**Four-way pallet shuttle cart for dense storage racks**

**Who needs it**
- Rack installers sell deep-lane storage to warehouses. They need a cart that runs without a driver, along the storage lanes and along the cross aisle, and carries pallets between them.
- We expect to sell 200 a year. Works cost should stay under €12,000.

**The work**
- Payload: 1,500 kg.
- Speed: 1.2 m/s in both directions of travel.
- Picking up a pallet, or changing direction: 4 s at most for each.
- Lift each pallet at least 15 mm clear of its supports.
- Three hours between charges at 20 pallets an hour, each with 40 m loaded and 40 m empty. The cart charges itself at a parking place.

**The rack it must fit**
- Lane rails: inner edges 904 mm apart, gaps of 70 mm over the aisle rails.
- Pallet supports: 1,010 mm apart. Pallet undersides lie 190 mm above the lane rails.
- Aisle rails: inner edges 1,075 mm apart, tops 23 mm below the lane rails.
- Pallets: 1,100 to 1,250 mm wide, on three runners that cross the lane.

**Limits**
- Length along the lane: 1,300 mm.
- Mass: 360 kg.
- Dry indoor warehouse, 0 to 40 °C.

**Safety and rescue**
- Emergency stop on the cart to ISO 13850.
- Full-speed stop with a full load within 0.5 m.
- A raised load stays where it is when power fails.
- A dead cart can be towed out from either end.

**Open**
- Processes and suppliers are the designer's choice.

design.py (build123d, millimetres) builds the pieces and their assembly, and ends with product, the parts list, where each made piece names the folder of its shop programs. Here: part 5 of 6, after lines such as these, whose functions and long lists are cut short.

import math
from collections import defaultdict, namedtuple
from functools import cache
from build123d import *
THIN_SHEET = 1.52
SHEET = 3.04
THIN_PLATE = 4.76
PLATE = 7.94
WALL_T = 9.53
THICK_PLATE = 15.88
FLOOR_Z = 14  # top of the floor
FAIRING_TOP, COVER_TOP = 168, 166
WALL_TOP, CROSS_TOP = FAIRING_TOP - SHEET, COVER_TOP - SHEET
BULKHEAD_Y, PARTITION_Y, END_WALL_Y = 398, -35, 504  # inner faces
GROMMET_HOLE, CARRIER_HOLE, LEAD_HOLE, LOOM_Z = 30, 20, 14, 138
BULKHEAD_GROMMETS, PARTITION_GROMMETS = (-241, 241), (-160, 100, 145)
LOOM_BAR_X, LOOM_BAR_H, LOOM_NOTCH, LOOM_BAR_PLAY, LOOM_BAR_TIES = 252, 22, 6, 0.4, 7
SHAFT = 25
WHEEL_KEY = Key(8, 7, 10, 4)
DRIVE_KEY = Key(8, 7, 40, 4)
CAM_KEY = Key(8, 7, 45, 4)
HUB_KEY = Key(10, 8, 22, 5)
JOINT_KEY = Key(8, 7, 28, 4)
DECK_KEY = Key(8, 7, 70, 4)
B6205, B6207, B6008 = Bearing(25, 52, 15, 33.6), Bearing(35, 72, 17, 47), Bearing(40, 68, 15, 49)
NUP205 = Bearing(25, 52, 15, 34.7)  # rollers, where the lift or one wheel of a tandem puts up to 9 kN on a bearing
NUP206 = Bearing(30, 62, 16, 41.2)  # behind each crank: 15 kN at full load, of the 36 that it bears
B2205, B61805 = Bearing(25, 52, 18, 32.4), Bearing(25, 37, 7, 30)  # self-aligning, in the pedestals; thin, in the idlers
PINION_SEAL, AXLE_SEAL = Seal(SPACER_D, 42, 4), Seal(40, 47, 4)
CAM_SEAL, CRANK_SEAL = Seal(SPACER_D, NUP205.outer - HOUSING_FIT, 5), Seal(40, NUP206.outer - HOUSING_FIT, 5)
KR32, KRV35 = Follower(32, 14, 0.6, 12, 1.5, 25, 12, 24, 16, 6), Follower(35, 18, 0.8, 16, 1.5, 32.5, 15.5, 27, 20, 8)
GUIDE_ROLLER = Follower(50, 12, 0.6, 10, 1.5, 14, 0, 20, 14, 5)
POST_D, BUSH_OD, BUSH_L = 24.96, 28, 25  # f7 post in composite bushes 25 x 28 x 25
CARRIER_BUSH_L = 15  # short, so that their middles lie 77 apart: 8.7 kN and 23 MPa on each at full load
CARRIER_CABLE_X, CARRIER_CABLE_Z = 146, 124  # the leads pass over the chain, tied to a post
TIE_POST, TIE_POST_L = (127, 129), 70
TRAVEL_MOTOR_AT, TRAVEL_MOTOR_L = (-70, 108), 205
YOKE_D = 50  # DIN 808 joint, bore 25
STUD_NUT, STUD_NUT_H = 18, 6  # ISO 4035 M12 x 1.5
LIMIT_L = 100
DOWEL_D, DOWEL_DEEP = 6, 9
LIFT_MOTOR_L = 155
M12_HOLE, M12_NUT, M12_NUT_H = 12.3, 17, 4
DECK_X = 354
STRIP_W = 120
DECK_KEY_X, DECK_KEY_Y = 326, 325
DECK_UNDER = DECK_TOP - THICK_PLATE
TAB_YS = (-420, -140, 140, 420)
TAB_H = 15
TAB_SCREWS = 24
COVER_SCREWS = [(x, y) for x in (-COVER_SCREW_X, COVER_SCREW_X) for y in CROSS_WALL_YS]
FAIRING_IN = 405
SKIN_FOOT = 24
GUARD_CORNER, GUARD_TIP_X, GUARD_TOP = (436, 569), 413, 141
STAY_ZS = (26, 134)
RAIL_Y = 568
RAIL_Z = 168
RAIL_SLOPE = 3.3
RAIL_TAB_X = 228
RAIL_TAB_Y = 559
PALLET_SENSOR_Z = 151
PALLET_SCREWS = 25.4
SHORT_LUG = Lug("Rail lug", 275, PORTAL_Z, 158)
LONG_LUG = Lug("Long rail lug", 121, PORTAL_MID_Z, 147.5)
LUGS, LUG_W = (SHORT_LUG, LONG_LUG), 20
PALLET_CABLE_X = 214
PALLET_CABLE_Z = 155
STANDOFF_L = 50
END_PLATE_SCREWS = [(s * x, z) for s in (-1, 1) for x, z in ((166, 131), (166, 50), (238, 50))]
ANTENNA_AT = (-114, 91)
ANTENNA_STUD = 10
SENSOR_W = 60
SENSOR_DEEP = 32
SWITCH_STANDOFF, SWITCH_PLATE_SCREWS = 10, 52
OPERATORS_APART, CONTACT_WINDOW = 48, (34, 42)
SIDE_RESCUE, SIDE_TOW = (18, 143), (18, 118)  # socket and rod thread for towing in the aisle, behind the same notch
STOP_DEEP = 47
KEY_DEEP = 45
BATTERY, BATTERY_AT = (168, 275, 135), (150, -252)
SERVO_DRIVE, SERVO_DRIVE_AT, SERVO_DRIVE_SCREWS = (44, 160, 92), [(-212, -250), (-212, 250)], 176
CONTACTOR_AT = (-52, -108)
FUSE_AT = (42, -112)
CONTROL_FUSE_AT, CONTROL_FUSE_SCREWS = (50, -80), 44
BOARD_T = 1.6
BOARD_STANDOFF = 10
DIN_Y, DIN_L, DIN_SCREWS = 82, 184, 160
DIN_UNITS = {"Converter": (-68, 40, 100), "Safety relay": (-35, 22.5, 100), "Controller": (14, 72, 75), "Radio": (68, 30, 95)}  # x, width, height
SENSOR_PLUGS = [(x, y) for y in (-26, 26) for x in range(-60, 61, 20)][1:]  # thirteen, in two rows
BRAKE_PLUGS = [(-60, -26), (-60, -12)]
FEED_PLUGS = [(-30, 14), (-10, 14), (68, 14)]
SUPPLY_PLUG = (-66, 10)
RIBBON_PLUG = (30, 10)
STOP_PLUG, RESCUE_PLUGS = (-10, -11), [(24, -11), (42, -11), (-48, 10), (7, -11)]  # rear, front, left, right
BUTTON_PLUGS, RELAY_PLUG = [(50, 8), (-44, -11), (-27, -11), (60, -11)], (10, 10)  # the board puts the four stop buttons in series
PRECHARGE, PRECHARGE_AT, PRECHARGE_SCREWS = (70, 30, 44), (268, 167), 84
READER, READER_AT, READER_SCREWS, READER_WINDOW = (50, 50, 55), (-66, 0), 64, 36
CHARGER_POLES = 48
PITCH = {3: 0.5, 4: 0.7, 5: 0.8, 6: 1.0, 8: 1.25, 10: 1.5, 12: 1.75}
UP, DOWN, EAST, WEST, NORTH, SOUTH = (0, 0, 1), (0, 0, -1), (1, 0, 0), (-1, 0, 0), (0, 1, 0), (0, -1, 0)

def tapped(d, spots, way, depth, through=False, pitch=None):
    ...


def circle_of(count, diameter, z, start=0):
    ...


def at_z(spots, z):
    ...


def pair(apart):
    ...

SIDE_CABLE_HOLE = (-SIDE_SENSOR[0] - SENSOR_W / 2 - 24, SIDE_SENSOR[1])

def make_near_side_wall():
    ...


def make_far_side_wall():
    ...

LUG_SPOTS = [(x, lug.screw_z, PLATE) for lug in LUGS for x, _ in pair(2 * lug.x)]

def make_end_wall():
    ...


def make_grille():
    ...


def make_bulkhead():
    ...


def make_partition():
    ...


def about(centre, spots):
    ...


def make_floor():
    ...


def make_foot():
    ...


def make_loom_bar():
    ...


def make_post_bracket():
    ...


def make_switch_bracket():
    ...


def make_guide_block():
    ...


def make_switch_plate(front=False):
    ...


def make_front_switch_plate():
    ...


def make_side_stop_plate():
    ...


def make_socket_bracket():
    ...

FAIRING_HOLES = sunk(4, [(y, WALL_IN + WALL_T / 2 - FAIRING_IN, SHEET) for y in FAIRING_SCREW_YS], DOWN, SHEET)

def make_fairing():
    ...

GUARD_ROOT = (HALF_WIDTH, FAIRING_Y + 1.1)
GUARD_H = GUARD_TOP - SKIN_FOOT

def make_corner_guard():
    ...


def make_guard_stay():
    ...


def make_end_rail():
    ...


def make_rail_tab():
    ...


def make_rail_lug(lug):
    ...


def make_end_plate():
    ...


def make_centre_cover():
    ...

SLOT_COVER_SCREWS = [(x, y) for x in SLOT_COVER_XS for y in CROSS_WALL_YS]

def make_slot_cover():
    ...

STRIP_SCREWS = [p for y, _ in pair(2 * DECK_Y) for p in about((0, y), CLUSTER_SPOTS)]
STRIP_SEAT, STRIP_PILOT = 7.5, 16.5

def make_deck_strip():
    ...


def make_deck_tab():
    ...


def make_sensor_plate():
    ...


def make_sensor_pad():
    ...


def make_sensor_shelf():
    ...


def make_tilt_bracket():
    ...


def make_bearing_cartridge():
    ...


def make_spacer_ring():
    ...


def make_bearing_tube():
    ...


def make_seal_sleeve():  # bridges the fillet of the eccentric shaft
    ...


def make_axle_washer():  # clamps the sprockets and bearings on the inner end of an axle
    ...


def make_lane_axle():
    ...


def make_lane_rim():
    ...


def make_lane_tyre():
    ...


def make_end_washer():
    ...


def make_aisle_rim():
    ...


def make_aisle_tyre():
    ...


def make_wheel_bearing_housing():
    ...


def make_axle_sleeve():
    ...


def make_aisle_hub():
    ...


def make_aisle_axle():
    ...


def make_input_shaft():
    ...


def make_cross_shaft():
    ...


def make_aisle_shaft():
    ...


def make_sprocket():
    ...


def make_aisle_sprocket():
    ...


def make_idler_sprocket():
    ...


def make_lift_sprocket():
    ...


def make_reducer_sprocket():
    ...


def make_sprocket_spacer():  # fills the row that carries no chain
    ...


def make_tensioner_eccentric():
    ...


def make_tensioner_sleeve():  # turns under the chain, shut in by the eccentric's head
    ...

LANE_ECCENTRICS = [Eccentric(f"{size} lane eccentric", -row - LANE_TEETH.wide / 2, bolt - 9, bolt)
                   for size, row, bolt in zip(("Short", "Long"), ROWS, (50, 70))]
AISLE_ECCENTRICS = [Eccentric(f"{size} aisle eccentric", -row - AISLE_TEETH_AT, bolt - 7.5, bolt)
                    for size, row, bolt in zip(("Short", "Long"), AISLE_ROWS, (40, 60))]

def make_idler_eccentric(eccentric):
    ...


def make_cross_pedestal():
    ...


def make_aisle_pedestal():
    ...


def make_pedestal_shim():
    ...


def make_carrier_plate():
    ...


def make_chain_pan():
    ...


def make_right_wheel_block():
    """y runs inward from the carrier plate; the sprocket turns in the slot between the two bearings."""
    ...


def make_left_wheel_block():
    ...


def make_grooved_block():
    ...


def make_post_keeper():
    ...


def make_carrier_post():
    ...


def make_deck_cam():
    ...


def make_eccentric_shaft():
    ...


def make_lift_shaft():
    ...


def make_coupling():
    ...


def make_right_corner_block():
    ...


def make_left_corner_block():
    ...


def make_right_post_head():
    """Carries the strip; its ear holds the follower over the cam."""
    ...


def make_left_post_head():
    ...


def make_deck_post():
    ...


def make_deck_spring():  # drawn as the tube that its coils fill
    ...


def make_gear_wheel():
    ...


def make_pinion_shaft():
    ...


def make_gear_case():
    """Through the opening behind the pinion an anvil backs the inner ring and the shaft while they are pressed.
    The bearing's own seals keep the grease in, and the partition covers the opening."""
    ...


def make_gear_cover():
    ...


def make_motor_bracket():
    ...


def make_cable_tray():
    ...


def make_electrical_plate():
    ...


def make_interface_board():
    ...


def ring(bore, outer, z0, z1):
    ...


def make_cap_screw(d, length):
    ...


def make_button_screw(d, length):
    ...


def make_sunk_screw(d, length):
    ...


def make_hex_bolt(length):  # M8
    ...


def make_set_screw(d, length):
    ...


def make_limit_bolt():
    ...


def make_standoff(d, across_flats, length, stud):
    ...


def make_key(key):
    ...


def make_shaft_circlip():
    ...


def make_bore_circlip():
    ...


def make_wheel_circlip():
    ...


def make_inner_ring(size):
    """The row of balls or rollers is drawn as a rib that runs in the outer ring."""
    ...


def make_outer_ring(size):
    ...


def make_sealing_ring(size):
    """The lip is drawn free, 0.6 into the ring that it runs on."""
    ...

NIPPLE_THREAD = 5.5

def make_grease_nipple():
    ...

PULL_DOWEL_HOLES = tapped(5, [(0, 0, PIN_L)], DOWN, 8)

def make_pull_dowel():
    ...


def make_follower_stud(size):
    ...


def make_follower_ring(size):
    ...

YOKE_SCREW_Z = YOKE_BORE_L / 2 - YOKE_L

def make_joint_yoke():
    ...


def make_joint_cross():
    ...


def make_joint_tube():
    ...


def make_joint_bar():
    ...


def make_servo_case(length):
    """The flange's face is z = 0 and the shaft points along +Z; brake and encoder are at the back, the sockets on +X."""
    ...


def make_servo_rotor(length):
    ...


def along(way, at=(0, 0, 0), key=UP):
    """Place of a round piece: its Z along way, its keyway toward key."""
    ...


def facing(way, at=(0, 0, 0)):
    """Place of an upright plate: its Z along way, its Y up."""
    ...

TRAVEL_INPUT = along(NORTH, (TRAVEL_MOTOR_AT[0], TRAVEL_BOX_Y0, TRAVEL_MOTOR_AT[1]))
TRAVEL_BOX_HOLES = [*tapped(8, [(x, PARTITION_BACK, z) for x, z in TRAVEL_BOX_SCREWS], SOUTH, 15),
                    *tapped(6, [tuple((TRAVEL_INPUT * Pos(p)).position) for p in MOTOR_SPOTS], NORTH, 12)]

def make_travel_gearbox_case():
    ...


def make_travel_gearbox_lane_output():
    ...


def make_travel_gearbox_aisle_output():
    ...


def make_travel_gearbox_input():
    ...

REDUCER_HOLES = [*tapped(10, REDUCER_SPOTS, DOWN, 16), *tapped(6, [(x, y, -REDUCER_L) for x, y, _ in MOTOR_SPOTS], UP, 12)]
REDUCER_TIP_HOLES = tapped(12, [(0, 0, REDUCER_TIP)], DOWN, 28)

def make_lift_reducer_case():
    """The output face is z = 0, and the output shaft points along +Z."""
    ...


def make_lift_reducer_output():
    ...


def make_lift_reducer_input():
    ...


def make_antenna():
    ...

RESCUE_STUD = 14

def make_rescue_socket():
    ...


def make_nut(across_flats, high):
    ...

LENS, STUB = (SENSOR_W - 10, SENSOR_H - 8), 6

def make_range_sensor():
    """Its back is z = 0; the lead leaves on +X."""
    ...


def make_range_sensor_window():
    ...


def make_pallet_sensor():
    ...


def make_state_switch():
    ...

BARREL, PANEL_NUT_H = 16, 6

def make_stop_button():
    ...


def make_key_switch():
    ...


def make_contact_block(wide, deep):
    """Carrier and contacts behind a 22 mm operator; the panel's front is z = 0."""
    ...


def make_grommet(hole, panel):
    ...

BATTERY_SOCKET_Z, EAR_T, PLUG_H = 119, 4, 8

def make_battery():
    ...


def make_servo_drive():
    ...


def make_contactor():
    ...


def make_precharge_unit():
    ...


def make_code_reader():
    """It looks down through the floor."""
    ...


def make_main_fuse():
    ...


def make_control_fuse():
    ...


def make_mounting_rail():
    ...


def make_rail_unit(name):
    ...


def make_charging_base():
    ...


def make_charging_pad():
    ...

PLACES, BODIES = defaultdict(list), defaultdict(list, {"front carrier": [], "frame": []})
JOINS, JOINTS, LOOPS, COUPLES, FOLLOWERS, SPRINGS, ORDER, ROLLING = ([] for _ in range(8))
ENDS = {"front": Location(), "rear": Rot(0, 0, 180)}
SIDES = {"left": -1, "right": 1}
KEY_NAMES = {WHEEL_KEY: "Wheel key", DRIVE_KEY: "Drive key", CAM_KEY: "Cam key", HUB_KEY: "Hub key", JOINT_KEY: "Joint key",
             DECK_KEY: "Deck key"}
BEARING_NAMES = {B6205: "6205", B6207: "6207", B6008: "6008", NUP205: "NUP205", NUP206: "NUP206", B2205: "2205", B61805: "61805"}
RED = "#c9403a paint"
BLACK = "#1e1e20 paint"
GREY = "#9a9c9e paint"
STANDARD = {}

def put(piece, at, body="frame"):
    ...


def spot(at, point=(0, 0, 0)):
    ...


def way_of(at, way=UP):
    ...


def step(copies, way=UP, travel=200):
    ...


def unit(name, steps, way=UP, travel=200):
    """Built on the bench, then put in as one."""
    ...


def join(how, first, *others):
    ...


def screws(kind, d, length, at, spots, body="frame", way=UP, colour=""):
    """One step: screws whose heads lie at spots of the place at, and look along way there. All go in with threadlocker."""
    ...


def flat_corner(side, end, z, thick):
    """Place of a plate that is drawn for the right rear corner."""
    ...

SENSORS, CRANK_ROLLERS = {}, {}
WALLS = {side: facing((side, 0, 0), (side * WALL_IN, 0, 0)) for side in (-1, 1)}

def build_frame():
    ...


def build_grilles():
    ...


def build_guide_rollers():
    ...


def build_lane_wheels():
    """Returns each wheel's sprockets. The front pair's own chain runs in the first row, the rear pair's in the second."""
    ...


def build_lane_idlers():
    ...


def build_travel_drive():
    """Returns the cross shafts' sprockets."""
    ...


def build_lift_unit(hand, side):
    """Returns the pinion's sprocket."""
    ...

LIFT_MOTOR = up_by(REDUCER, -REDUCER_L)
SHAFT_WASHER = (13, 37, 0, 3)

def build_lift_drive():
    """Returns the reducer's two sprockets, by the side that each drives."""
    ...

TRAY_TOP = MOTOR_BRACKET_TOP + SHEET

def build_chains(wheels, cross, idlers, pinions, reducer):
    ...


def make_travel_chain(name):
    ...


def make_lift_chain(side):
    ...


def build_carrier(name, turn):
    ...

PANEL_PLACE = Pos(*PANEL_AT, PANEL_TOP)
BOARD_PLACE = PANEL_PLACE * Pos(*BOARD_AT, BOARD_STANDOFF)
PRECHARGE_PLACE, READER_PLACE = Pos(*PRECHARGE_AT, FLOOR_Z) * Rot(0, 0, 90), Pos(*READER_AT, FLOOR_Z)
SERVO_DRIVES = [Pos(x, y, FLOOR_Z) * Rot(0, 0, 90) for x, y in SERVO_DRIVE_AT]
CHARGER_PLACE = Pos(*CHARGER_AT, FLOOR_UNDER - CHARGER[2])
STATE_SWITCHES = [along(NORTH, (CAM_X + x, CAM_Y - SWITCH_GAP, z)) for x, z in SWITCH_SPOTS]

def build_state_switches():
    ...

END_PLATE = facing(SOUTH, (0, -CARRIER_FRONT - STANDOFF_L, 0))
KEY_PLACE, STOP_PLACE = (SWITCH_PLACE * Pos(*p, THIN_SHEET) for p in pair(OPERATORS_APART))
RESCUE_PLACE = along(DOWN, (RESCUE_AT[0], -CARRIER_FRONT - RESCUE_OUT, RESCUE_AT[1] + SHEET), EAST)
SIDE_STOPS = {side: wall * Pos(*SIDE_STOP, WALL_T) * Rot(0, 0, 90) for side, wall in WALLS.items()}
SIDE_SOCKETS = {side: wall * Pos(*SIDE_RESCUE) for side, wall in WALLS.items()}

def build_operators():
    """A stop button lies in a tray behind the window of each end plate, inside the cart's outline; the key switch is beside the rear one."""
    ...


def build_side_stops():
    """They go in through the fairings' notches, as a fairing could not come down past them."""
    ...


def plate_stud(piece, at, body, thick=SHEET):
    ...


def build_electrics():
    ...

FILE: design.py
def guard_place(end):
    """On the left side; the wall runs from the fairing's leg to the corner."""
    root = Vector(-GUARD_ROOT[0], end * GUARD_ROOT[1], SKIN_FOOT + GUARD_H / 2)
    run = (Vector(-GUARD_CORNER[0], end * GUARD_CORNER[1], root.Z) - root).normalized()
    out = Vector(-abs(run.Y), end * run.X)
    return Location(Plane(root - out * SHEET, x_dir=run.cross(out), z_dir=out))


def build_skin():
    for name, turn in ENDS.items():
        top = turn * along(UP, (-FAIRING_IN, 0, WALL_TOP), NORTH)
        fairing, guards = put("Fairing", top), [put("Corner guard", turn * guard_place(end)) for end in (-1, 1)]
        stays = [[put("Guard stay", turn * flat_corner(-1, end, z, SHEET)) for z in STAY_ZS] for end in (-1, 1)]
        join("weld", fairing, *guards)  # TIG butt seams, ground flush
        for guard, both in zip(guards, stays):
            join("weld", guard, *both)  # TIG fillet welds
        ORDER.extend([*unit(f"{name} fairing",
                            [step(fairing), step(guards, way_of(turn, WEST), 60), step(sum(stays, []), way_of(turn, EAST), 60)]),
                      screws("sunk", 4, 10, top, [h.at for h in FAIRING_HOLES], colour="red")])
    for name, turn in ENDS.items():
        out, tabs_at = way_of(turn, SOUTH), [turn * facing(SOUTH, (x, SHEET - RAIL_TAB_Y, 0)) for x, _ in pair(2 * RAIL_TAB_X)]
        rail = put("End rail", turn * Pos(0, -RAIL_Y, RAIL_Z - SHEET) * Rot(RAIL_SLOPE, 0, 0))
        tabs = [put("Rail tab", at) for at in tabs_at]
        lugs = [put(lug.name, turn * facing(SOUTH, (x, PLATE - END_WALL_Y, 0))) for lug in LUGS for x, _ in pair(2 * lug.x)]
        join("weld", rail, *tabs, *lugs)  # TIG fillet welds
        steps = [step(rail), step(tabs + lugs, DOWN, 30),
                 step([put("Pallet sensor", at * Pos(0, PALLET_SENSOR_Z)) for at in tabs_at], DOWN, 30),
                 *(screws("button", 3, 8, at, at_z(about((0, PALLET_SENSOR_Z), pair(PALLET_SCREWS)), SHEET)) for at in tabs_at)]
        body, plate = f"{name} carrier", turn * END_PLATE
        fittings = [step(put("End plate", plate, body)),
                    *plate_stud("Antenna", plate * Pos(ANTENNA_AT), body)]
        ORDER.extend([*unit(f"{name} end rail", steps, UP, 60),
                      screws("button", 5, 16, turn * facing(SOUTH, (0, -END_WALL_Y, 0)), LUG_SPOTS),
                      *unit(f"{name} end plate", fittings, out, 60),
                      screws("sunk", 4, 10, plate, at_z(END_PLATE_SCREWS, SHEET), body)])
    ORDER.extend([step(put("Centre cover", Pos(0, 0, CROSS_TOP)), UP, 40),
                  screws("sunk", 4, 10, Location(), at_z(COVER_SCREWS, COVER_TOP), colour="black")])
    for hand, side in SIDES.items():
        deck, at = f"{hand} deck", Pos(side * DECK_X, 0, DECK_UNDER) * Rot(0, 0, 0 if side > 0 else 180)
        tabs_at = [at * facing(WEST, (THIN_PLATE - STRIP_W / 2, y, TAB_H / 2)) for y in TAB_YS]
        steps = [step(put("Deck strip", at, deck)), step([put("Deck tab", place, deck) for place in tabs_at], (-side, 0, 0), 10),
                 screws("sunk", 4, 12, at, [(-STRIP_W / 2, y + v, TAB_H / 2) for y in TAB_YS for v, _ in pair(TAB_SCREWS)], deck, WEST,
                        "black")]
        cover_at = Pos(0, 0, CROSS_TOP) if side > 0 else Pos(0, 0, COVER_TOP) * Rot(0, 180, 0)
        keys_at = [Pos(side * DECK_KEY_X, y, DECK_UNDER - DECK_KEY.depth) * Rot(0, 0, 90) for y, _ in pair(2 * DECK_KEY_Y)]
        ORDER.extend([step(put("Slot cover", cover_at), UP, 40),
                      screws("button", 4, 10, Location(), [(side * x, y, COVER_TOP) for x, y in SLOT_COVER_SCREWS]),
                      step([put("Deck key", place, deck) for place in keys_at], UP, 10),
                      *unit(deck, steps, UP, 30), screws("cap", 6, 20, at, at_z(STRIP_SCREWS, THICK_PLATE - STRIP_SEAT), deck)])


def build_cart():
    build_frame()
    build_guide_rollers()
    wheels, idlers, reducer, cross = build_lane_wheels(), build_lane_idlers(), build_lift_drive(), build_travel_drive()
    build_state_switches()
    pinions = {side: build_lift_unit(hand, side) for hand, side in SIDES.items()}
    build_chains(wheels, cross, idlers, pinions, reducer)
    build_grilles()
    for name, turn in ENDS.items():
        build_carrier(name, turn)
    build_operators()
    build_electrics()
    build_skin()
    build_side_stops()


def copies(name, piece):
    return [at * piece for at in PLACES[name]]


# ================================================================ wiring
CABLE_BEND = 3.3  # bend radius, in diameters
PLUS = "red plastic"
MINUS = "black rubber"
MOTOR_LEAD = "orange plastic"
SIGNAL = "grey plastic"
SAFETY = "yellow plastic"
BUS = "violet plastic"
POWER_Z, SIGNAL_Z, CROSSING_Z = TRAY_TOP + 4.2, TRAY_TOP + 11.5, TRAY_TOP + 17  # three layers on the tray
LOOP_X, LOOP_Y, LOOP_Z, LOOP_PITCH = 200, 422, 80, 4.2  # the loops that hang between a carrier and its bulkhead


def cable(d, finish, *corners, moving=(None, 0)):
    """Straight runs with round bends; moving names the body that carries the first so many corners."""
    points, through = [Vector(c) for c in corners], []
    for k, here in enumerate(points):
        body = moving[0] if k < moving[1] else "frame"
        ways = [(b - a).normalized() for a, b in zip(points[max(k - 1, 0):k + 2], points[max(k - 1, 0) + 1:k + 2])]
        reach = CABLE_BEND * d * math.tan(math.radians(ways[0].get_angle(ways[-1])) / 2)
        for way, side in zip(ways, (-1, 1)):
            through.append([body, [round(v, 1) for v in here + way * side * reach], [round(v, 3) for v in way]])
    return {"d": d, "finish": finish, "through": through}


def drop(terminal, z):
    """The last two corners of a lead that comes down on its terminal from the height z."""
    return (terminal[0], terminal[1], z), terminal


def rise(terminal, z):
    return drop(terminal, z)[::-1]


def plug(at):
    return spot(BOARD_PLACE, (*at, BOARD_T))


def rail_terminal(name, x, back=False):
    middle, _, high = DIN_UNITS[name]
    return spot(PANEL_PLACE, (middle + x, DIN_Y + (36 if back else -36), high - 22))


def drive_terminal(which, y):
    """y counts from the drive's middle toward the cart's end."""
    return spot(SERVO_DRIVES[which], (y if which else -y, -4, SERVO_DRIVE[2]))


def battery_pin(x, z=0):
    return x, BATTERY_AT[1] + BATTERY[1] / 2 + 14, FLOOR_Z + BATTERY_SOCKET_Z + z


def ramp(x, z, layer):
    """From a grommet of the partition up to a layer on the tray."""
    return (x, PARTITION_Y + 10, z), (x, 8, layer)


def bulkhead_run(lane, x0, x1):
    """Along the top of the rear bulkhead, tied to its holes."""
    y, z = BULKHEAD_Y - 2.5 - 4.5 * (lane % 3), CROSS_TOP - 2.5 - 4.5 * (lane // 3)
    return (x0, y, z), (x1, y, z)


def loom_bar_run(side, lane):
    x, z = side * (LOOM_BAR_X - 5), CROSS_TOP - 8 - 4.5 * lane
    return (x, 50 - BULKHEAD_Y, z), (x, (-78 if side > 0 else -130) - 7 * lane, z)


def carrier_cable(d, finish, end, side, lane, start, *rest):
    """From start, in the front carrier's frame: through the plate, along the tie post, round a loop and through the bulkhead to rest."""
    u, v, _ = circle_of(5, 9, 0)[lane]
    x, y, z, loop = side * (CARRIER_CABLE_X + u), -LOOP_Y - LOOP_PITCH * lane, CARRIER_CABLE_Z + v, side * LOOP_X
    hole, high = side * (BULKHEAD_GROMMETS[1] + u - 1), LOOM_Z + v - 3
    held = [*start, (x, start[-1][1], z), (x, y, z), (x, y, LOOP_Z)]
    free = [(loop, y, LOOP_Z), (loop, y, high), (hole, y, high), (hole, 18 - BULKHEAD_Y, high)]
    return cable(d, finish, *(spot(ENDS[end], p) for p in held + free), *rest, moving=(f"{end} carrier", len(held)))


def precharge_terminal(k):
    return spot(PRECHARGE_PLACE, (12 * k - 18, 0, PRECHARGE[2]))


def power_cables():
    low = FLOOR_Z + BATTERY_SOCKET_Z
    fuse_out, fuse_in = (spot(PANEL_PLACE * Pos(FUSE_AT), (x, 0, 38)) for x, _ in pair(50))
    bus, contactor_in = (spot(PANEL_PLACE * Pos(CONTACTOR_AT), (x, 0, 70)) for x, _ in pair(26))
    pads = [spot(CHARGER_PLACE, (x, 0, 24)) for x, _ in pair(CHARGER_POLES)]
    key_in, key_out = ([spot(KEY_PLACE, (0, 19, z)), spot(KEY_PLACE, (0, 32, z)), spot(KEY_PLACE, (OPERATORS_APART - 5, 32, z))]
                       for z in (-32, -40))
    small_in, small_out = (spot(PANEL_PLACE * Pos(CONTROL_FUSE_AT), (x, 0, 34)) for x, _ in pair(24))
    return [cable(8, PLUS, battery_pin(141), *ramp(141, low, POWER_Z), (141, 40, POWER_Z), *drop(fuse_in, POWER_Z)),
            cable(8, PLUS, *rise(fuse_out, 118), *drop(contactor_in, 118)),
            cable(8, PLUS, *rise(bus, POWER_Z), (bus[0], 62, POWER_Z), (-165, 62, POWER_Z), *ramp(-165, low, POWER_Z)[::-1],
                  (-165, -110, low), (-165, -140, 140), *drop(drive_terminal(0, -68), 140)),
            cable(8, MINUS, battery_pin(95), *ramp(95, low, POWER_Z), (95, 52, POWER_Z), (-155, 52, POWER_Z),
                  *ramp(-155, low, POWER_Z)[::-1], (-155, -110, low), (-155, -150, 140), *drop(drive_terminal(0, -52), 140)),
            cable(6, PLUS, (bus[0] - 4, bus[1], 85), (52, bus[1], 85), (52, bus[1], POWER_Z), (52, 97, POWER_Z), (-185, 97, POWER_Z),
                  *drop(drive_terminal(1, -68), POWER_Z)),
            cable(6, MINUS, battery_pin(105), *ramp(105, low, SIGNAL_Z), (105, 88, SIGNAL_Z), (-195, 88, SIGNAL_Z),
                  *drop(drive_terminal(1, -52), SIGNAL_Z)),
            cable(4, PLUS, *rise(pads[1], 100), (154, pads[1][1], low + 1), battery_pin(154, 1)),
            cable(4, MINUS, *rise(pads[0], 70), (149, -14, 100), (149, -14, low - 3), battery_pin(149, -3)),
            cable(3, PLUS, (fuse_out[0] + 4, *fuse_out[1:]), (185, fuse_out[1], 80), (225, 130, 80), *drop(precharge_terminal(0), 80)),
            cable(3, PLUS, *rise(precharge_terminal(1), 100), (bus[0], 175, 100), (bus[0], bus[1] + 4, 85)),
            cable(4, PLUS, (fuse_out[0], fuse_out[1] + 4, small_in[2]), (fuse_out[0], *small_in[1:]), small_in),
            carrier_cable(3, PLUS, "rear", -1, 0, key_in, (236, 340, 124), (236, small_out[1], 124), (236, *small_out[1:]), small_out),
            carrier_cable(3, PLUS, "rear", -1, 1, key_out, *drop(rail_terminal("Converter", 8, True), 139)),
            cable(3, MINUS, battery_pin(94, 9), *ramp(94, low + 9, CROSSING_Z), (64, 130, CROSSING_Z),
                  *drop(rail_terminal("Converter", -14, True), CROSSING_Z))]


def motor_cables():
    travel = [spot(TRAVEL_INPUT, (46, 0, z - TRAVEL_MOTOR_L)) for z in (70, 30)]
    lift = [spot(LIFT_MOTOR, (46, 0, z - LIFT_MOTOR_L)) for z in (70, 30)]
    leads = []
    for which, (power, encoder), core_d in ((0, travel, 6), (1, lift, 5)):
        cores = [(core_d, MOTOR_LEAD, power, 20, phase) for phase in (-8, 0, 8)]
        for d, finish, (x, y, z), terminal, phase in [*cores, (6, "green plastic", encoder, 60, 0)]:
            y += math.copysign(1, y) * phase
            leads.append(cable(d, finish, *rise(drive_terminal(which, terminal + phase), z), (x - 40, y, z), (x - 11, y, z)))
    (x, y, z), (u, v, w) = travel[0], lift[0]
    return [*leads, cable(4, MINUS, (x, y + 12, z), (x, -240, z), (-152, -180, z), (-152, -100, 142), *ramp(-152, 142, SIGNAL_Z),
                          (-152, 48, SIGNAL_Z), (80, 48, CROSSING_Z), *drop(plug(BRAKE_PLUGS[0]), CROSSING_Z)),
            cable(4, MINUS, (u + 11, v, w), (u + 45, v, w), *bulkhead_run(5, -50, 70), (70, 300, 130), *drop(plug(BRAKE_PLUGS[1]), 130))]


def control_cables():
    coil = spot(PANEL_PLACE * Pos(CONTACTOR_AT), (0, 18, 58))
    feeds = zip(FEED_PLUGS, (("Safety relay", 8), ("Controller", -24), ("Radio", 0)))
    stop = [spot(STOP_PLACE, (x, 0, -32)) for x in (10, 25)]
    rescue = [spot(RESCUE_PLACE, (0, 0, SHEET - RESCUE_STUD - z)) for z in (0, 18)]
    side_stop = {side: spot(at, (0, 0, THIN_SHEET - STOP_DEEP)) for side, at in SIDE_STOPS.items()}
    side_rescue = {side: [*(spot(at, (0, 0, WALL_T - RESCUE_STUD - z)) for z in (0, 18)), (side * 414, 40, SIDE_RESCUE[1]),
                          (side * 320, 95, SIGNAL_Z)] for side, at in SIDE_SOCKETS.items()}
    return [cable(5, SIGNAL, *rise(rail_terminal("Converter", 0), 116), *drop(plug(SUPPLY_PLUG), 116)),
            *(cable(4, SIGNAL, *rise(plug(at), 112), *drop(rail_terminal(*terminal), 112)) for at, terminal in feeds),
            cable(1, SIGNAL, *rise(plug(RIBBON_PLUG), 90), *drop(rail_terminal("Controller", 16), 90)),
            cable(5, "blue plastic", *rise(rail_terminal("Controller", 12, True), 112), *drop(rail_terminal("Radio", 0, True), 112)),
            carrier_cable(4, SAFETY, "rear", -1, 4, stop, (222, 340, 128), *drop(plug(BUTTON_PLUGS[0]), 128)),
            carrier_cable(4, SAFETY, "front", -1, 4, stop, *loom_bar_run(-1, 4), (-160, -80, 141), *ramp(-160, 141, CROSSING_Z),
                          (-160, 84, CROSSING_Z), (102, 84, CROSSING_Z), *drop(plug(BUTTON_PLUGS[1]), CROSSING_Z)),
            cable(4, SAFETY, side_stop[-1], (-160, -80, 137), *ramp(-160, 127, SIGNAL_Z), (-160, 112, SIGNAL_Z), (119, 112, SIGNAL_Z),
                  *drop(plug(BUTTON_PLUGS[2]), SIGNAL_Z)),
            cable(4, SAFETY, side_stop[1], (375, 80, 137), (330, 110, SIGNAL_Z), *drop(plug(BUTTON_PLUGS[3]), SIGNAL_Z)),
            cable(4, SAFETY, *rise(plug(RELAY_PLUG), 131), *drop(rail_terminal("Safety relay", 0, True), 131)),
            cable(3, MINUS, *side_rescue[-1], (98, 95, SIGNAL_Z), *drop(plug(RESCUE_PLUGS[2]), SIGNAL_Z)),
            cable(3, MINUS, *side_rescue[1], *drop(plug(RESCUE_PLUGS[3]), SIGNAL_Z)),
            carrier_cable(3, MINUS, "rear", -1, 3, rescue, (226, 340, 124), *drop(plug(RESCUE_PLUGS[0]), 124)),
            carrier_cable(3, MINUS, "front", -1, 3, rescue, *loom_bar_run(-1, 3), (-169, -80, 136), *ramp(-169, 136, CROSSING_Z),
                          (-169, 72, CROSSING_Z), (175, 72, CROSSING_Z), *drop(plug(RESCUE_PLUGS[1]), CROSSING_Z)),
            cable(4, SAFETY, *rise(rail_terminal("Safety relay", 0), 118), *drop(plug(STOP_PLUG), 118)),
            cable(3, SAFETY, *rise(rail_terminal("Safety relay", -8), 109), (120, 284, 109), (234, 284, 90), (244, 215, 80),
                  *drop(precharge_terminal(3), 80)),
            cable(3, SAFETY, *rise(precharge_terminal(2), 106), (225, 188, 106), *drop(coil, 106)),
            cable(4, SAFETY, *rise(rail_terminal("Safety relay", -7, True), 135), *bulkhead_run(3, 80, -150), (-200, 340, 150),
                  *drop(drive_terminal(1, -12), 150)),
            cable(3, SAFETY, *rise(rail_terminal("Safety relay", 7, True), 112), *drop(rail_terminal("Controller", -4, True), 112)),
            cable(4, BUS, *rise(rail_terminal("Controller", -28, True), 135), *bulkhead_run(4, 100, -145), (-192, 335, 155),
                  *drop(drive_terminal(1, -20), 155)),
            cable(5, BUS, *rise(drive_terminal(1, -28), SIGNAL_Z), (-245, 190, SIGNAL_Z), (-245, 70, SIGNAL_Z), (-168, 45, SIGNAL_Z),
                  *ramp(-168, 141.5, SIGNAL_Z)[::-1], (-168, -70, 141.5), *loom_bar_run(-1, 2)[1:], (-247, -190, 146),
                  *drop(drive_terminal(0, -20), 146)),
            cable(4, BUS, battery_pin(104, 9), *ramp(104, 142, CROSSING_Z), (116, 60, CROSSING_Z), (116, 274, CROSSING_Z),
                  *drop(rail_terminal("Controller", -14), CROSSING_Z)),
            cable(5, BUS, *rise(spot(READER_PLACE, (0, 0, READER[2])), CROSSING_Z), (READER_AT[0], 78, CROSSING_Z), (156, 78, SIGNAL_Z),
                  (156, 274, SIGNAL_Z), *drop(rail_terminal("Controller", 0), SIGNAL_Z))]


def stub(name, out=0):
    return spot(SENSORS[name], (SENSOR_W / 2 + STUB + out, 0, SENSOR_DEEP / 2 + 2))


def antenna_cables():
    start = [spot(END_PLATE, (*ANTENNA_AT, SHEET - ANTENNA_STUD - z)) for z in (0, 16)]
    return [carrier_cable(2.8, MINUS, "front", -1, 2, start, *loom_bar_run(-1, 1), (-156, -80, 147), *ramp(-156, 147, SIGNAL_Z),
                          (-156, 56, SIGNAL_Z), (227, 56, SIGNAL_Z), *drop(rail_terminal("Radio", 13, True), SIGNAL_Z)),
            carrier_cable(2.8, MINUS, "rear", -1, 2, start, *drop(rail_terminal("Radio", -8, True), 137))]


def pallet_lead(side, end):
    x, hole = side * PALLET_CABLE_X, side * (BULKHEAD_GROMMETS[1] + 3)
    return [(x, end * (RAIL_TAB_Y - SHEET - 14), PALLET_CABLE_Z), (x, end * 490, PALLET_CABLE_Z), (hole, end * 450, PALLET_CABLE_Z),
            (hole, end * 420, 145), (hole, end * 380, 145)]


def side_lead(hand):
    start, wall = stub(f"{hand} range sensor"), WALLS[SIDES[hand]]
    return [start, spot(wall, (*SIDE_CABLE_HOLE, WALL_T + THIN_PLATE + SENSOR_DEEP / 2 + 2)), spot(wall, (*SIDE_CABLE_HOLE, -30))]


def sensor_cables():
    def front(before, x, z):
        return [*before, (x, before[-1][1], z), *ramp(x, z, CROSSING_Z), (x, 100, CROSSING_Z)]

    def rear(lane, x):
        return (-236 - 4.5 * lane, 364 - 7 * lane, 150), *bulkhead_run(lane, -160, x), (x, 300, 145)

    starts = {0: [stub("front range sensor")], 2: [stub("front rail sensor"), stub("front rail sensor", 18)]}
    switches = [spot(at, (0, 0, -54)) for at in STATE_SWITCHES]
    routes = [(None, [*pallet_lead(-1, -1), *loom_bar_run(-1, 0), (-162, -75, 146.5), *ramp(-162, 146.5, SIGNAL_Z), (-162, 66, SIGNAL_Z),
                      (106, 66, CROSSING_Z)]),
              (None, [*side_lead("left"), (-320, 106, SIGNAL_Z), (126, 106, SIGNAL_Z)]),
              (("front", 0), front(loom_bar_run(1, 2), 137, 142)), (("front", 2), front(loom_bar_run(1, 1), 142, 146)),
              (None, front([*pallet_lead(1, -1), *loom_bar_run(1, 0)], 148, 146)),
              (None, front([*side_lead("right"), (340, -71, 138), (LOOM_BAR_X - 30, -71, 138)], 153, 142)),
              (("rear", 0), rear(2, 86)), (("rear", 2), rear(1, 106)), (None, [*pallet_lead(-1, 1), *rear(0, 126)]),
              (None, [*pallet_lead(1, 1), (215, 330, 145)]),
              *((None, [(x, y, z), (x, y - back, z), (232, y - back, high)])
                for (x, y, z), back, high in zip(switches, (30, 16, 42), (133, 126, 120)))]
    leads = []
    for (carrier, corners), at in zip(routes, SENSOR_PLUGS):
        way = [*corners, *drop(plug(at), corners[-1][2])]
        leads.append(carrier_cable(4, SIGNAL, carrier[0], 1, carrier[1], starts[carrier[1]], *way) if carrier else cable(4, SIGNAL, *way))
    return leads


if __name__ == "__main__":
    build_cart()
    assembly = Compound(children=[
        *copies("Floor", make_floor()),  # Floor
        *copies("Near side wall", make_near_side_wall()),  # Near side wall
        *copies("Far side wall", make_far_side_wall()),  # Far side wall
        *copies("Bulkhead", make_bulkhead()),  # Bulkhead
        *copies("Grille", make_grille()),  # Grille
        *copies("End wall", make_end_wall()),  # End wall
        *copies("Partition", make_partition()),  # Partition
        *copies("Foot", make_foot()),  # Foot
        *copies("Post bracket", make_post_bracket()),  # Post bracket
        *copies("Grommet", make_grommet(GROMMET_HOLE, PLATE)),  # Grommet
        *copies("Small grommet", make_grommet(LEAD_HOLE, PLATE)),  # Small grommet
        *copies("Wall grommet", make_grommet(LEAD_HOLE, WALL_T)),  # Wall grommet
        *copies("Guide block", make_guide_block()),  # Guide block
        *copies("Guide roller stud", make_follower_stud(GUIDE_ROLLER)),  # Guide roller stud
        *copies("Guide roller ring", make_follower_ring(GUIDE_ROLLER)),  # Guide roller ring
        *copies("Countersunk screw M6x20 red", make_sunk_screw(6, 20)),  # Countersunk screw M6x20 red
        *copies("Lane axle", make_lane_axle()),  # Lane axle
        *copies("Sprocket spacer", make_sprocket_spacer()),  # Sprocket spacer
        *copies("Sprocket", make_sprocket()),  # Sprocket
        *copies("Lane rim", make_lane_rim()),  # Lane rim
        *copies("Lane tyre", make_lane_tyre()),  # Lane tyre
        *copies("Drive key", make_key(DRIVE_KEY)),  # Drive key
        *copies("Bearing cartridge", make_bearing_cartridge()),  # Bearing cartridge
        *copies("Bearing 6205 inner", make_inner_ring(B6205)),  # Bearing 6205 inner
        *copies("Bearing 6205 outer", make_outer_ring(B6205)),  # Bearing 6205 outer
        *copies("Spacer ring", make_spacer_ring()),  # Spacer ring
        *copies("Bore circlip", make_bore_circlip()),  # Bore circlip
        *copies("Axle seal", make_sealing_ring(AXLE_SEAL)),  # Axle seal
        *copies("Axle washer", make_axle_washer()),  # Axle washer
        *copies("Cap screw M6x16", make_cap_screw(6, 16)),  # Cap screw M6x16
        *copies("Countersunk screw M6x16", make_sunk_screw(6, 16)),  # Countersunk screw M6x16
        *copies("Wheel key", make_key(WHEEL_KEY)),  # Wheel key
        *copies("End washer", make_end_washer()),  # End washer
        *copies("Idler sprocket", make_idler_sprocket()),  # Idler sprocket
        *copies("Bearing 61805 inner", make_inner_ring(B61805)),  # Bearing 61805 inner
        *copies("Bearing 61805 outer", make_outer_ring(B61805)),  # Bearing 61805 outer
        *copies("Short lane eccentric", make_idler_eccentric(LANE_ECCENTRICS[0])),  # Short lane eccentric
        *copies("Long lane eccentric", make_idler_eccentric(LANE_ECCENTRICS[1])),  # Long lane eccentric
        *copies("Short aisle eccentric", make_idler_eccentric(AISLE_ECCENTRICS[0])),  # Short aisle eccentric
        *copies("Long aisle eccentric", make_idler_eccentric(AISLE_ECCENTRICS[1])),  # Long aisle eccentric
        *copies("Hexagon bolt M8x40", make_hex_bolt(40)),  # Hexagon bolt M8x40
        *copies("Hexagon bolt M8x50", make_hex_bolt(50)),  # Hexagon bolt M8x50
        *copies("Hexagon bolt M8x60", make_hex_bolt(60)),  # Hexagon bolt M8x60
        *copies("Hexagon bolt M8x70", make_hex_bolt(70)),  # Hexagon bolt M8x70
        *copies("Tensioner eccentric", make_tensioner_eccentric()),  # Tensioner eccentric
        *copies("Tensioner sleeve", make_tensioner_sleeve()),  # Tensioner sleeve
        *copies("Cap screw M8x70", make_cap_screw(8, 70)),  # Cap screw M8x70
        *copies("Travel gearbox case", make_travel_gearbox_case()),  # Travel gearbox case
        *copies("Travel gearbox lane output", make_travel_gearbox_lane_output()),  # Travel gearbox lane output
        *copies("Travel gearbox aisle output", make_travel_gearbox_aisle_output()),  # Travel gearbox aisle output
        *copies("Travel gearbox input", make_travel_gearbox_input()),  # Travel gearbox input
        *copies("Travel motor", make_servo_case(TRAVEL_MOTOR_L)),  # Travel motor
        *copies("Travel motor rotor", make_servo_rotor(TRAVEL_MOTOR_L)),  # Travel motor rotor
        *copies("Cap screw M6x20", make_cap_screw(6, 20)),  # Cap screw M6x20
        *copies("Cross shaft", make_cross_shaft()),  # Cross shaft
        *copies("Cross pedestal", make_cross_pedestal()),  # Cross pedestal
        *copies("Shaft circlip", make_shaft_circlip()),  # Shaft circlip
        *copies("Cap screw M8x20", make_cap_screw(8, 20)),  # Cap screw M8x20
        *copies("Aisle shaft", make_aisle_shaft()),  # Aisle shaft
        *copies("Aisle pedestal", make_aisle_pedestal()),  # Aisle pedestal
        *copies("Bearing 2205 inner", make_inner_ring(B2205)),  # Bearing 2205 inner
        *copies("Bearing 2205 outer", make_outer_ring(B2205)),  # Bearing 2205 outer
        *copies("Pedestal shim", make_pedestal_shim()),  # Pedestal shim
        *copies("Button screw M8x20", make_button_screw(8, 20)),  # Button screw M8x20
        *copies("Joint key", make_key(JOINT_KEY)),  # Joint key
        *copies("Button screw M8x16", make_button_screw(8, 16)),  # Button screw M8x16
        *copies("Switch bracket", make_switch_bracket()),  # Switch bracket
        *copies("State switch", make_state_switch()),  # State switch
        *copies("Thin nut", make_nut(M12_NUT, M12_NUT_H)),  # Thin nut
        *copies("Button screw M4x8", make_button_screw(4, 8)),  # Button screw M4x8
        *copies("Gear case", make_gear_case()),  # Gear case
        *copies("Gear cover", make_gear_cover()),  # Gear cover
        *copies("Gear wheel", make_gear_wheel()),  # Gear wheel
        *copies("Pinion shaft", make_pinion_shaft()),  # Pinion shaft
        *copies("Dowel", ring(0, DOWEL_D, 0, 16)),  # Dowel
        *copies("Pull dowel", make_pull_dowel()),  # Pull dowel
        *copies("Lift sprocket", make_lift_sprocket()),  # Lift sprocket
        *copies("Bearing 6008 inner", make_inner_ring(B6008)),  # Bearing 6008 inner
        *copies("Bearing 6008 outer", make_outer_ring(B6008)),  # Bearing 6008 outer
        *copies("Bearing NUP205 inner", make_inner_ring(NUP205)),  # Bearing NUP205 inner
        *copies("Bearing NUP205 outer", make_outer_ring(NUP205)),  # Bearing NUP205 outer
        *copies("Bearing NUP206 inner", make_inner_ring(NUP206)),  # Bearing NUP206 inner
        *copies("Bearing NUP206 outer", make_outer_ring(NUP206)),  # Bearing NUP206 outer
        *copies("Sealing ring", make_sealing_ring(PINION_SEAL)),  # Sealing ring
        *copies("Cam seal", make_sealing_ring(CAM_SEAL)),  # Cam seal
        *copies("Crank seal", make_sealing_ring(CRANK_SEAL)),  # Crank seal
        *copies("Seal sleeve", make_seal_sleeve()),  # Seal sleeve
        *copies("Grease nipple", make_grease_nipple()),  # Grease nipple
        *copies("Cap screw M6x45", make_cap_screw(6, 45)),  # Cap screw M6x45
        *copies("Lift shaft", make_lift_shaft()),  # Lift shaft
        *copies("Right corner block", make_right_corner_block()),  # Right corner block
        *copies("Eccentric shaft", make_eccentric_shaft()),  # Eccentric shaft
        *copies("Deck cam", make_deck_cam()),  # Deck cam
        *copies("Right post head", make_right_post_head()),  # Right post head
        *copies("Guide bush", ring(SHAFT, BUSH_OD, 0, BUSH_L)),  # Guide bush
        *copies("Cam follower stud", make_follower_stud(KR32)),  # Cam follower stud
        *copies("Cam follower ring", make_follower_ring(KR32)),  # Cam follower ring
        *copies("Crank follower stud", make_follower_stud(KRV35)),  # Crank follower stud
        *copies("Crank follower ring", make_follower_ring(KRV35)),  # Crank follower ring
        *copies("Deck spring", make_deck_spring()),  # Deck spring
        *copies("Follower nut", make_nut(STUD_NUT, STUD_NUT_H)),  # Follower nut
        *copies("Deck post", make_deck_post()),  # Deck post
        *copies("Cap screw M10x30", make_cap_screw(10, 30)),  # Cap screw M10x30
        *copies("Bearing tube", make_bearing_tube()),  # Bearing tube
        *copies("Cam key", make_key(CAM_KEY)),  # Cam key
        *copies("Coupling", make_coupling()),  # Coupling
        *copies("Set screw M6x8", make_set_screw(6, 8)),  # Set screw M6x8
        *copies("Limit bolt", make_limit_bolt()),  # Limit bolt
        *copies("Left corner block", make_left_corner_block()),  # Left corner block
        *copies("Left post head", make_left_post_head()),  # Left post head
        *copies("Countersunk screw M8x30", make_sunk_screw(8, 30)),  # Countersunk screw M8x30
        *copies("Lift reducer case", make_lift_reducer_case()),  # Lift reducer case
        *copies("Lift reducer output", make_lift_reducer_output()),  # Lift reducer output
        *copies("Lift reducer input", make_lift_reducer_input()),  # Lift reducer input
        *copies("Lift motor", make_servo_case(LIFT_MOTOR_L)),  # Lift motor
        *copies("Lift motor rotor", make_servo_rotor(LIFT_MOTOR_L)),  # Lift motor rotor
        *copies("Motor bracket", make_motor_bracket()),  # Motor bracket
        *copies("Button screw M10x30", make_button_screw(10, 30)),  # Button screw M10x30
        *copies("Reducer sprocket", make_reducer_sprocket()),  # Reducer sprocket
        *copies("Shaft washer", ring(*SHAFT_WASHER)),  # Shaft washer
        *copies("Cap screw M12x25", make_cap_screw(12, 25)),  # Cap screw M12x25
        *copies("Front lane chain", make_travel_chain("Front lane chain")),  # Front lane chain
        *copies("Rear lane chain", make_travel_chain("Rear lane chain")),  # Rear lane chain
        *copies("Tandem chain", make_travel_chain("Tandem chain")),  # Tandem chain
        *copies("Short lift chain", make_lift_chain(-1)),  # Short lift chain
        *copies("Long lift chain", make_lift_chain(1)),  # Long lift chain
        *copies("Cable tray", make_cable_tray()),  # Cable tray
        *copies("Left wheel block", make_left_wheel_block()),  # Left wheel block
        *copies("Aisle axle", make_aisle_axle()),  # Aisle axle
        *copies("Aisle sprocket", make_aisle_sprocket()),  # Aisle sprocket
        *copies("Carrier bush", ring(SHAFT, BUSH_OD, 0, CARRIER_BUSH_L)),  # Carrier bush
        *copies("Aisle rim", make_aisle_rim()),  # Aisle rim
        *copies("Aisle tyre", make_aisle_tyre()),  # Aisle tyre
        *copies("Aisle hub", make_aisle_hub()),  # Aisle hub
        *copies("Wheel bearing housing", make_wheel_bearing_housing()),  # Wheel bearing housing
        *copies("Bearing 6207 inner", make_inner_ring(B6207)),  # Bearing 6207 inner
        *copies("Bearing 6207 outer", make_outer_ring(B6207)),  # Bearing 6207 outer
        *copies("Wheel circlip", make_wheel_circlip()),  # Wheel circlip
        *copies("Axle sleeve", make_axle_sleeve()),  # Axle sleeve
        *copies("Hub key", make_key(HUB_KEY)),  # Hub key
        *copies("Grooved block", make_grooved_block()),  # Grooved block
        *copies("Countersunk screw M8x35", make_sunk_screw(8, 35)),  # Countersunk screw M8x35
        *copies("Countersunk screw M6x20", make_sunk_screw(6, 20)),  # Countersunk screw M6x20
        *copies("Right wheel block", make_right_wheel_block()),  # Right wheel block
        *copies("Input shaft", make_input_shaft()),  # Input shaft
        *copies("Joint yoke", make_joint_yoke()),  # Joint yoke
        *copies("Joint cross", make_joint_cross()),  # Joint cross

        *copies("Joint tube", make_joint_tube()),  # Joint tube
        *copies("Joint bar", make_joint_bar()),  # Joint bar
        *copies("Carrier plate", make_carrier_plate()),  # Carrier plate
        *copies("Carrier grommet", make_grommet(CARRIER_HOLE, PLATE)),  # Carrier grommet
        *copies("Tie post", make_standoff(4, 8, TIE_POST_L, 7)),  # Tie post
        *copies("Countersunk screw M8x20", make_sunk_screw(8, 20)),  # Countersunk screw M8x20
        *copies("Aisle chain", make_travel_chain("Aisle chain")),  # Aisle chain
        *copies("Chain pan", make_chain_pan()),  # Chain pan
        *copies("Carrier post", make_carrier_post()),  # Carrier post
        *copies("Post keeper", make_post_keeper()),  # Post keeper
        *copies("Sensor plate", make_sensor_plate()),  # Sensor plate
        *copies("Sensor pad", make_sensor_pad()),  # Sensor pad
        *copies("Sensor shelf", make_sensor_shelf()),  # Sensor shelf
        *copies("Range sensor", make_range_sensor()),  # Range sensor
        *copies("Range sensor window", make_range_sensor_window()),  # Range sensor window
        *copies("Countersunk screw M4x10", make_sunk_screw(4, 10)),  # Countersunk screw M4x10
        *copies("Button screw M5x12 black", make_button_screw(5, 12)),  # Button screw M5x12 black
        *copies("Tilt bracket", make_tilt_bracket()),  # Tilt bracket
        *copies("Button screw M5x10", make_button_screw(5, 10)),  # Button screw M5x10
        *copies("End plate standoff", make_standoff(4, 8, STANDOFF_L, 7)),  # End plate standoff
        *copies("Mounting rail", make_mounting_rail()),  # Mounting rail
        *copies("Converter", make_rail_unit("Converter")),  # Converter
        *copies("Safety relay", make_rail_unit("Safety relay")),  # Safety relay
        *copies("Controller", make_rail_unit("Controller")),  # Controller
        *copies("Radio", make_rail_unit("Radio")),  # Radio
        *copies("Electrical plate", make_electrical_plate()),  # Electrical plate
        *copies("Contactor", make_contactor()),  # Contactor
        *copies("Main fuse", make_main_fuse()),  # Main fuse
        *copies("Control fuse", make_control_fuse()),  # Control fuse
        *copies("Button screw M4x5", make_button_screw(4, 5)),  # Button screw M4x5
        *copies("Board standoff", make_standoff(3, 5.5, BOARD_STANDOFF, 4)),  # Board standoff
        *copies("Interface board", make_interface_board()),  # Interface board
        *copies("Button screw M3x6", make_button_screw(3, 6)),  # Button screw M3x6
        *copies("Charging base", make_charging_base()),  # Charging base
        *copies("Charging pad", make_charging_pad()),  # Charging pad
        *copies("Button screw M4x10", make_button_screw(4, 10)),  # Button screw M4x10
        *copies("Servo drive", make_servo_drive()),  # Servo drive
        *copies("Precharge unit", make_precharge_unit()),  # Precharge unit
        *copies("Code reader", make_code_reader()),  # Code reader
        *copies("Switch plate", make_switch_plate()),  # Switch plate
        *copies("Front switch plate", make_front_switch_plate()),  # Front switch plate
        *copies("Side stop plate", make_side_stop_plate()),  # Side stop plate
        *copies("Switch standoff", make_standoff(4, 7, SWITCH_STANDOFF, 6)),  # Switch standoff
        *copies("Stop button", make_stop_button()),  # Stop button
        *copies("Stop button contacts", make_contact_block(20, STOP_DEEP)),  # Stop button contacts
        *copies("Panel nut", ring(22, 29, 0, PANEL_NUT_H)),  # Panel nut
        *copies("Key switch", make_key_switch()),  # Key switch
        *copies("Key switch contacts", make_contact_block(10, KEY_DEEP)),  # Key switch contacts
        *copies("Battery", make_battery()),  # Battery
        *copies("Loom bar", make_loom_bar()),  # Loom bar
        *copies("Fairing", make_fairing()),  # Fairing
        *copies("Corner guard", make_corner_guard()),  # Corner guard
        *copies("Guard stay", make_guard_stay()),  # Guard stay
        *copies("Countersunk screw M4x10 red", make_sunk_screw(4, 10)),  # Countersunk screw M4x10 red
        *copies("End rail", make_end_rail()),  # End rail
        *copies("Rail tab", make_rail_tab()),  # Rail tab
        *copies("Rail lug", make_rail_lug(SHORT_LUG)),  # Rail lug
        *copies("Long rail lug", make_rail_lug(LONG_LUG)),  # Long rail lug
        *copies("Pallet sensor", make_pallet_sensor()),  # Pallet sensor
        *copies("Button screw M3x8", make_button_screw(3, 8)),  # Button screw M3x8
        *copies("Button screw M5x16", make_button_screw(5, 16)),  # Button screw M5x16
        *copies("End plate", make_end_plate()),  # End plate
        *copies("Rescue socket", make_rescue_socket()),  # Rescue socket
        *copies("Socket bracket", make_socket_bracket()),  # Socket bracket
        *copies("Antenna", make_antenna()),  # Antenna
        *copies("Centre cover", make_centre_cover()),  # Centre cover
        *copies("Slot cover", make_slot_cover()),  # Slot cover
        *copies("Countersunk screw M4x10 black", make_sunk_screw(4, 10)),  # Countersunk screw M4x10 black
        *copies("Deck key", make_key(DECK_KEY)),  # Deck key
        *copies("Deck strip", make_deck_strip()),  # Deck strip
        *copies("Deck tab", make_deck_tab()),  # Deck tab
        *copies("Countersunk screw M4x12 black", make_sunk_screw(4, 12)),  # Countersunk screw M4x12 black
    ])

    def made(name, material, finish):
        return {name: {"folder": name.lower().replace(" ", "_"), "material": material, "finish": finish}}

    def all_made(material, finish, *names):
        return {key: value for name in names for key, value in made(name, material, finish).items()}

    def bought(what, finish, grams, material="steel", **more):
        return {"bought": what, "finish": finish, "material": material, "grams": grams, **more}

    def female(holes):
        return [{"male": False, "d": h.d, "pitch": h.pitch, "from": list(h.at), "to": list(Vector(h.at) + Vector(h.way) * h.depth)}
                for h in holes]

    def male(d, pitch, z0, z1):
        return [{"male": True, "d": d, "pitch": pitch, "from": [0, 0, z0], "to": [0, 0, z1]}]

    def standoff(d, length, stud):
        return male(d, PITCH[d], 0, -stud) + female(tapped(d, [(0, 0, length)], DOWN, 2 * d))

    def stud(size):
        return male(size.stud, size.pitch, -size.plain, -size.length)

    def roller_chain(links, size="08B-1", grams=8.9):
        return bought(f"roller chain {size}, {links} pitches", "grey steel", round(grams * links))

    TRAVEL_MOTOR = "servo motor 48 V 1.5 kW 3000 rpm, 80 flange, with 24 V 5 N m holding brake and 17-bit encoder"
    LIFT_SERVO = "servo motor 48 V 1 kW 3000 rpm, 80 flange, with 24 V 5 N m holding brake and absolute encoder"
    TRAVEL_BOX = "bevel-helical gearbox with two hollow outputs, 15:1 and 17:1, oil-filled, lip seals"
    LIFT_REDUCER = "planetary reducer 115, three stages, 100:1, 330 N m, 530 at peak"
    JOINT, FOLLOWER = "telescopic double universal joint DIN 808, bore 25, 200 N m", "cam follower KR32, needle roller on an M12 x 1.5 stud"
    CRANK_FOLLOWER = "cam follower KRV35, full complement of needles on an M16 x 1.5 stud, 14 kN"
    GUIDE = "guide roller 50 x 12, polyurethane on a sealed ball bearing, M10 stud, 600 N"
    RANGER, CHARGING = "laser range sensor 24 V 2 W", "charging contact plate, 2 poles, 60 V 30 A"
    STOP_BUTTON = "latching mushroom stop for a 22.3 hole, head 30, two break contacts, 24 V 3 A"
    KEY_SWITCH = "key selector for a 22.3 hole, one make contact, 60 V 3 A"
    product = {
        "name": "Four-way pallet shuttle",
        "yearly": 200,
        "pieces": {
            **all_made("mild steel S235", RED, "Floor", "Near side wall", "Far side wall", "Bulkhead", "End wall", "Partition",
                       "Post bracket", "Fairing", "Corner guard", "Guard stay", "End rail", "Rail tab", "Rail lug", "Long rail lug",
                       "End plate"),
            **all_made("mild steel S235", BLACK, "Carrier plate", "Sensor plate", "Sensor pad", "Sensor shelf", "Tilt bracket",
                       "Motor bracket", "Switch bracket", "Deck tab", "Post keeper", "Socket bracket"),
            **all_made("mild steel S235", "zinc steel", "Guide block", "Pedestal shim", "Chain pan", "Grille"),
            **all_made("mild steel S235", "yellow paint", "Switch plate", "Front switch plate", "Side stop plate"),
            **made("Foot", "structural steel S355", RED),
            **made("Deck strip", "structural steel S355", BLACK),
            **all_made("aluminium 5052-H32", BLACK, "Centre cover", "Slot cover"),
            **all_made("aluminium 5052-H32", "aluminium", "Electrical plate", "Cable tray", "Loom bar"),
            **all_made("steel C45", GREY, "Lane rim", "Aisle rim", "Aisle hub"),
            **all_made("TPU", "#1b1b1d plastic", "Lane tyre", "Aisle tyre"),
            **made("Bearing cartridge", "steel C45", "zinc steel"),
            **all_made("steel C45", "blackened steel", "Spacer ring", "Bearing tube", "Axle sleeve", "Sprocket", "Sprocket spacer",
                       "Lift sprocket", "Reducer sprocket", "Coupling", "Tensioner eccentric", "Lane axle", "Input shaft", "Cross shaft",
                       "Aisle shaft", "Right post head", "Left post head", "Aisle sprocket", "Idler sprocket", "Axle washer", "Seal sleeve",
                       *(eccentric.name for eccentric in LANE_ECCENTRICS + AISLE_ECCENTRICS)),
            **all_made("alloy steel 42CrMo4", "zinc steel", "Aisle axle", "End washer"),
            **all_made("alloy steel 42CrMo4", "blackened steel", "Lift shaft", "Eccentric shaft"),
            **all_made("steel C45", "chrome", "Deck post", "Carrier post"),
            **all_made("case-hardening steel 16MnCr5", "steel", "Deck cam", "Grooved block", "Gear wheel", "Pinion shaft"),
            **all_made("aluminium 6061-T6", "aluminium", "Cross pedestal", "Aisle pedestal", "Right corner block", "Left corner block",
                       "Gear case", "Gear cover", "Wheel bearing housing"),
            **all_made("aluminium 6061-T6", RED, "Right wheel block", "Left wheel block"),
            **made("Tensioner sleeve", "acetal (POM)", "white plastic"),
            **made("Deck spring", "spring steel", "steel"),
            **made("Interface board", "FR4", "green"),
            **STANDARD,
            "Dowel": {"bought": "ISO2338 6x16"},
            "Pull dowel": bought("hardened dowel pin ISO 8735 8 x 20, tapped M5", "steel", 6, threads=female(PULL_DOWEL_HOLES)),
            "Shaft washer": bought("large washer ISO 7093 M12, 37 x 3", "zinc steel", 22),
            **{name: bought(f"parallel key DIN6885 {'AB' if k == WHEEL_KEY else 'A'} {k.width} x {k.height} x {k.length}, steel C45",
                            "bright steel", round(k.width * k.height * k.length * 0.0074, 1), "steel C45")
               for k, name in KEY_NAMES.items()},
            "Shaft circlip": bought("shaft circlip DIN 471 25 x 1.2, groove 23.9 x 1.3", "blackened spring steel", 1.8, "spring steel",
                                    flexible=True),
            "Bore circlip": bought("bore circlip DIN 472 52 x 2, groove 55 x 2.15", "blackened spring steel", 8.8, "spring steel",
                                   flexible=True),
            "Wheel circlip": bought("bore circlip DIN 472 72 x 2.5, groove 75 x 2.65", "blackened spring steel", 17, "spring steel",
                                    flexible=True),
            **{f"Bearing {BEARING_NAMES[size]} {part}": bought(f"{kind}, {size.bore} x {size.outer} x {size.width}", "steel", grams)
               for size, kind, masses in ((B6205, "ball bearing 6205-2RS C3", (45, 85)), (B6207, "ball bearing 6207-2RS C3", (105, 185)),
                                          (B6008, "ball bearing 6008-2RS C3", (70, 120)),
                                          (B61805, "ball bearing 61805-2RS C3", (9, 13)),
                                          (B2205, "self-aligning ball bearing 2205-2RS C3", (55, 105)),
                                          (NUP205, "cylindrical roller bearing NUP205 C3", (45, 95)),
                                          (NUP206, "cylindrical roller bearing NUP206 C3", (75, 145)))
               for part, grams in zip(("inner", "outer"), masses)},
            "Sealing ring": bought("grease seal G 32 x 42 x 4, NBR", "black rubber", 4, "NBR rubber"),
            "Axle seal": bought("grease seal G 40 x 47 x 4, NBR", "black rubber", 3, "NBR rubber"),
            "Cam seal": bought("shaft seal 32 x 52 x 5, NBR", "black rubber", 12, "NBR rubber"),
            "Crank seal": bought("shaft seal 40 x 62 x 5, NBR", "black rubber", 16, "NBR rubber"),
            "Grease nipple": bought("grease nipple DIN 71412 A M6", "zinc steel", 3, threads=male(6, PITCH[6], 0, -NIPPLE_THREAD)),
            # Bushes and seals are drawn at the sizes of their seats; as sold they are oversize
            **{name: bought(f"wrapped composite bush 25 x 28 x {long}", "tin-plated steel", grams,
                            "mild steel strip with sintered bronze and PTFE lining")
               for name, long, grams in (("Guide bush", BUSH_L, 23), ("Carrier bush", CARRIER_BUSH_L, 14))},
            "Guide roller stud": bought(GUIDE, "zinc steel", 24, threads=stud(GUIDE_ROLLER)),
            "Guide roller ring": bought(GUIDE, "#a8382c plastic", 45, "polyurethane"),
            "Crank follower stud": bought(CRANK_FOLLOWER, "steel", 92, threads=stud(KRV35)),
            "Crank follower ring": bought(CRANK_FOLLOWER, "steel", 80),
            "Cam follower stud": bought(FOLLOWER, "steel", 45, threads=stud(KR32)),
            "Follower nut": {"bought": "ISO4035 M12x1.5"},
            "Cam follower ring": bought(FOLLOWER, "steel", 55),
            "Limit bolt": bought("shoulder screw ISO 7379 10 x 100, M8", "blackened steel", 75,
                                 threads=male(8, PITCH[8], -LIMIT_L, -LIMIT_L - 13)),
            "End plate standoff": bought("hexagon standoff M4 x 50, male and female", "zinc steel", 19, threads=standoff(4, STANDOFF_L, 7)),
            "Switch standoff": bought("hexagon standoff M4 x 10, male and female", "zinc steel", 3, threads=standoff(4, SWITCH_STANDOFF, 6)),
            "Tie post": bought("hexagon standoff M4 x 70, male and female", "zinc steel", 27, threads=standoff(4, TIE_POST_L, 7)),
            "Board standoff": bought("hexagon standoff M3 x 10, male and female", "brass", 2, "brass",
                                     threads=standoff(3, BOARD_STANDOFF, 4)),
            "Tandem chain": roller_chain(34), "Front lane chain": roller_chain(36), "Rear lane chain": roller_chain(64),
            "Short lift chain": roller_chain(28, "12B-1", 23), "Long lift chain": roller_chain(52, "12B-1", 23),
            "Aisle chain": roller_chain(66),
            "Joint yoke": bought(JOINT, "blackened steel", 450, threads=female(tapped(6, [(YOKE_D / 2, 0, YOKE_SCREW_Z)], WEST, 9.2))),
            "Joint cross": bought(JOINT, "steel", 160), "Joint tube": bought(JOINT, "blackened steel", 1000),
            "Joint bar": bought(JOINT, "blackened steel", 920),
            "Travel motor": bought(TRAVEL_MOTOR, BLACK, 3700, "aluminium"), "Travel motor rotor": bought(TRAVEL_MOTOR, "steel", 1300),
            "Lift motor": bought(LIFT_SERVO, BLACK, 2600, "aluminium"), "Lift motor rotor": bought(LIFT_SERVO, "steel", 900),
            "Travel gearbox case": bought(TRAVEL_BOX, GREY, 6500, "aluminium", threads=female(TRAVEL_BOX_HOLES)),
            "Travel gearbox lane output": bought(TRAVEL_BOX, "steel", 900),
            "Travel gearbox aisle output": bought(TRAVEL_BOX, "steel", 1200), "Travel gearbox input": bought(TRAVEL_BOX, "steel", 200),
            "Lift reducer case": bought(LIFT_REDUCER, "blackened steel", 5200, threads=female(REDUCER_HOLES)),
            "Lift reducer output": bought(LIFT_REDUCER, "steel", 1900, threads=female(REDUCER_TIP_HOLES)),
            "Lift reducer input": bought(LIFT_REDUCER, "steel", 900),
            "Antenna": bought("puck antenna 2.4 and 5.8 GHz, 33 x 6, M12 x 1 stud", "#2a2a2c plastic", 20, "ABS",
                              threads=male(12, 1.0, 0, -ANTENNA_STUD)),
            "Thin nut": bought("sensor nut M12 x 1, 17 across flats, 4 high", "chrome", 4, "brass",
                               threads=female(tapped(12, [(0, 0, 0)], UP, M12_NUT_H, pitch=1.0))),
            "Grommet": bought("rubber grommet for a 30 mm hole, 8 mm panel", "black rubber", 4, "rubber"),
            "Small grommet": bought("rubber grommet for a 14 mm hole, 8 mm panel", "black rubber", 1, "rubber"),
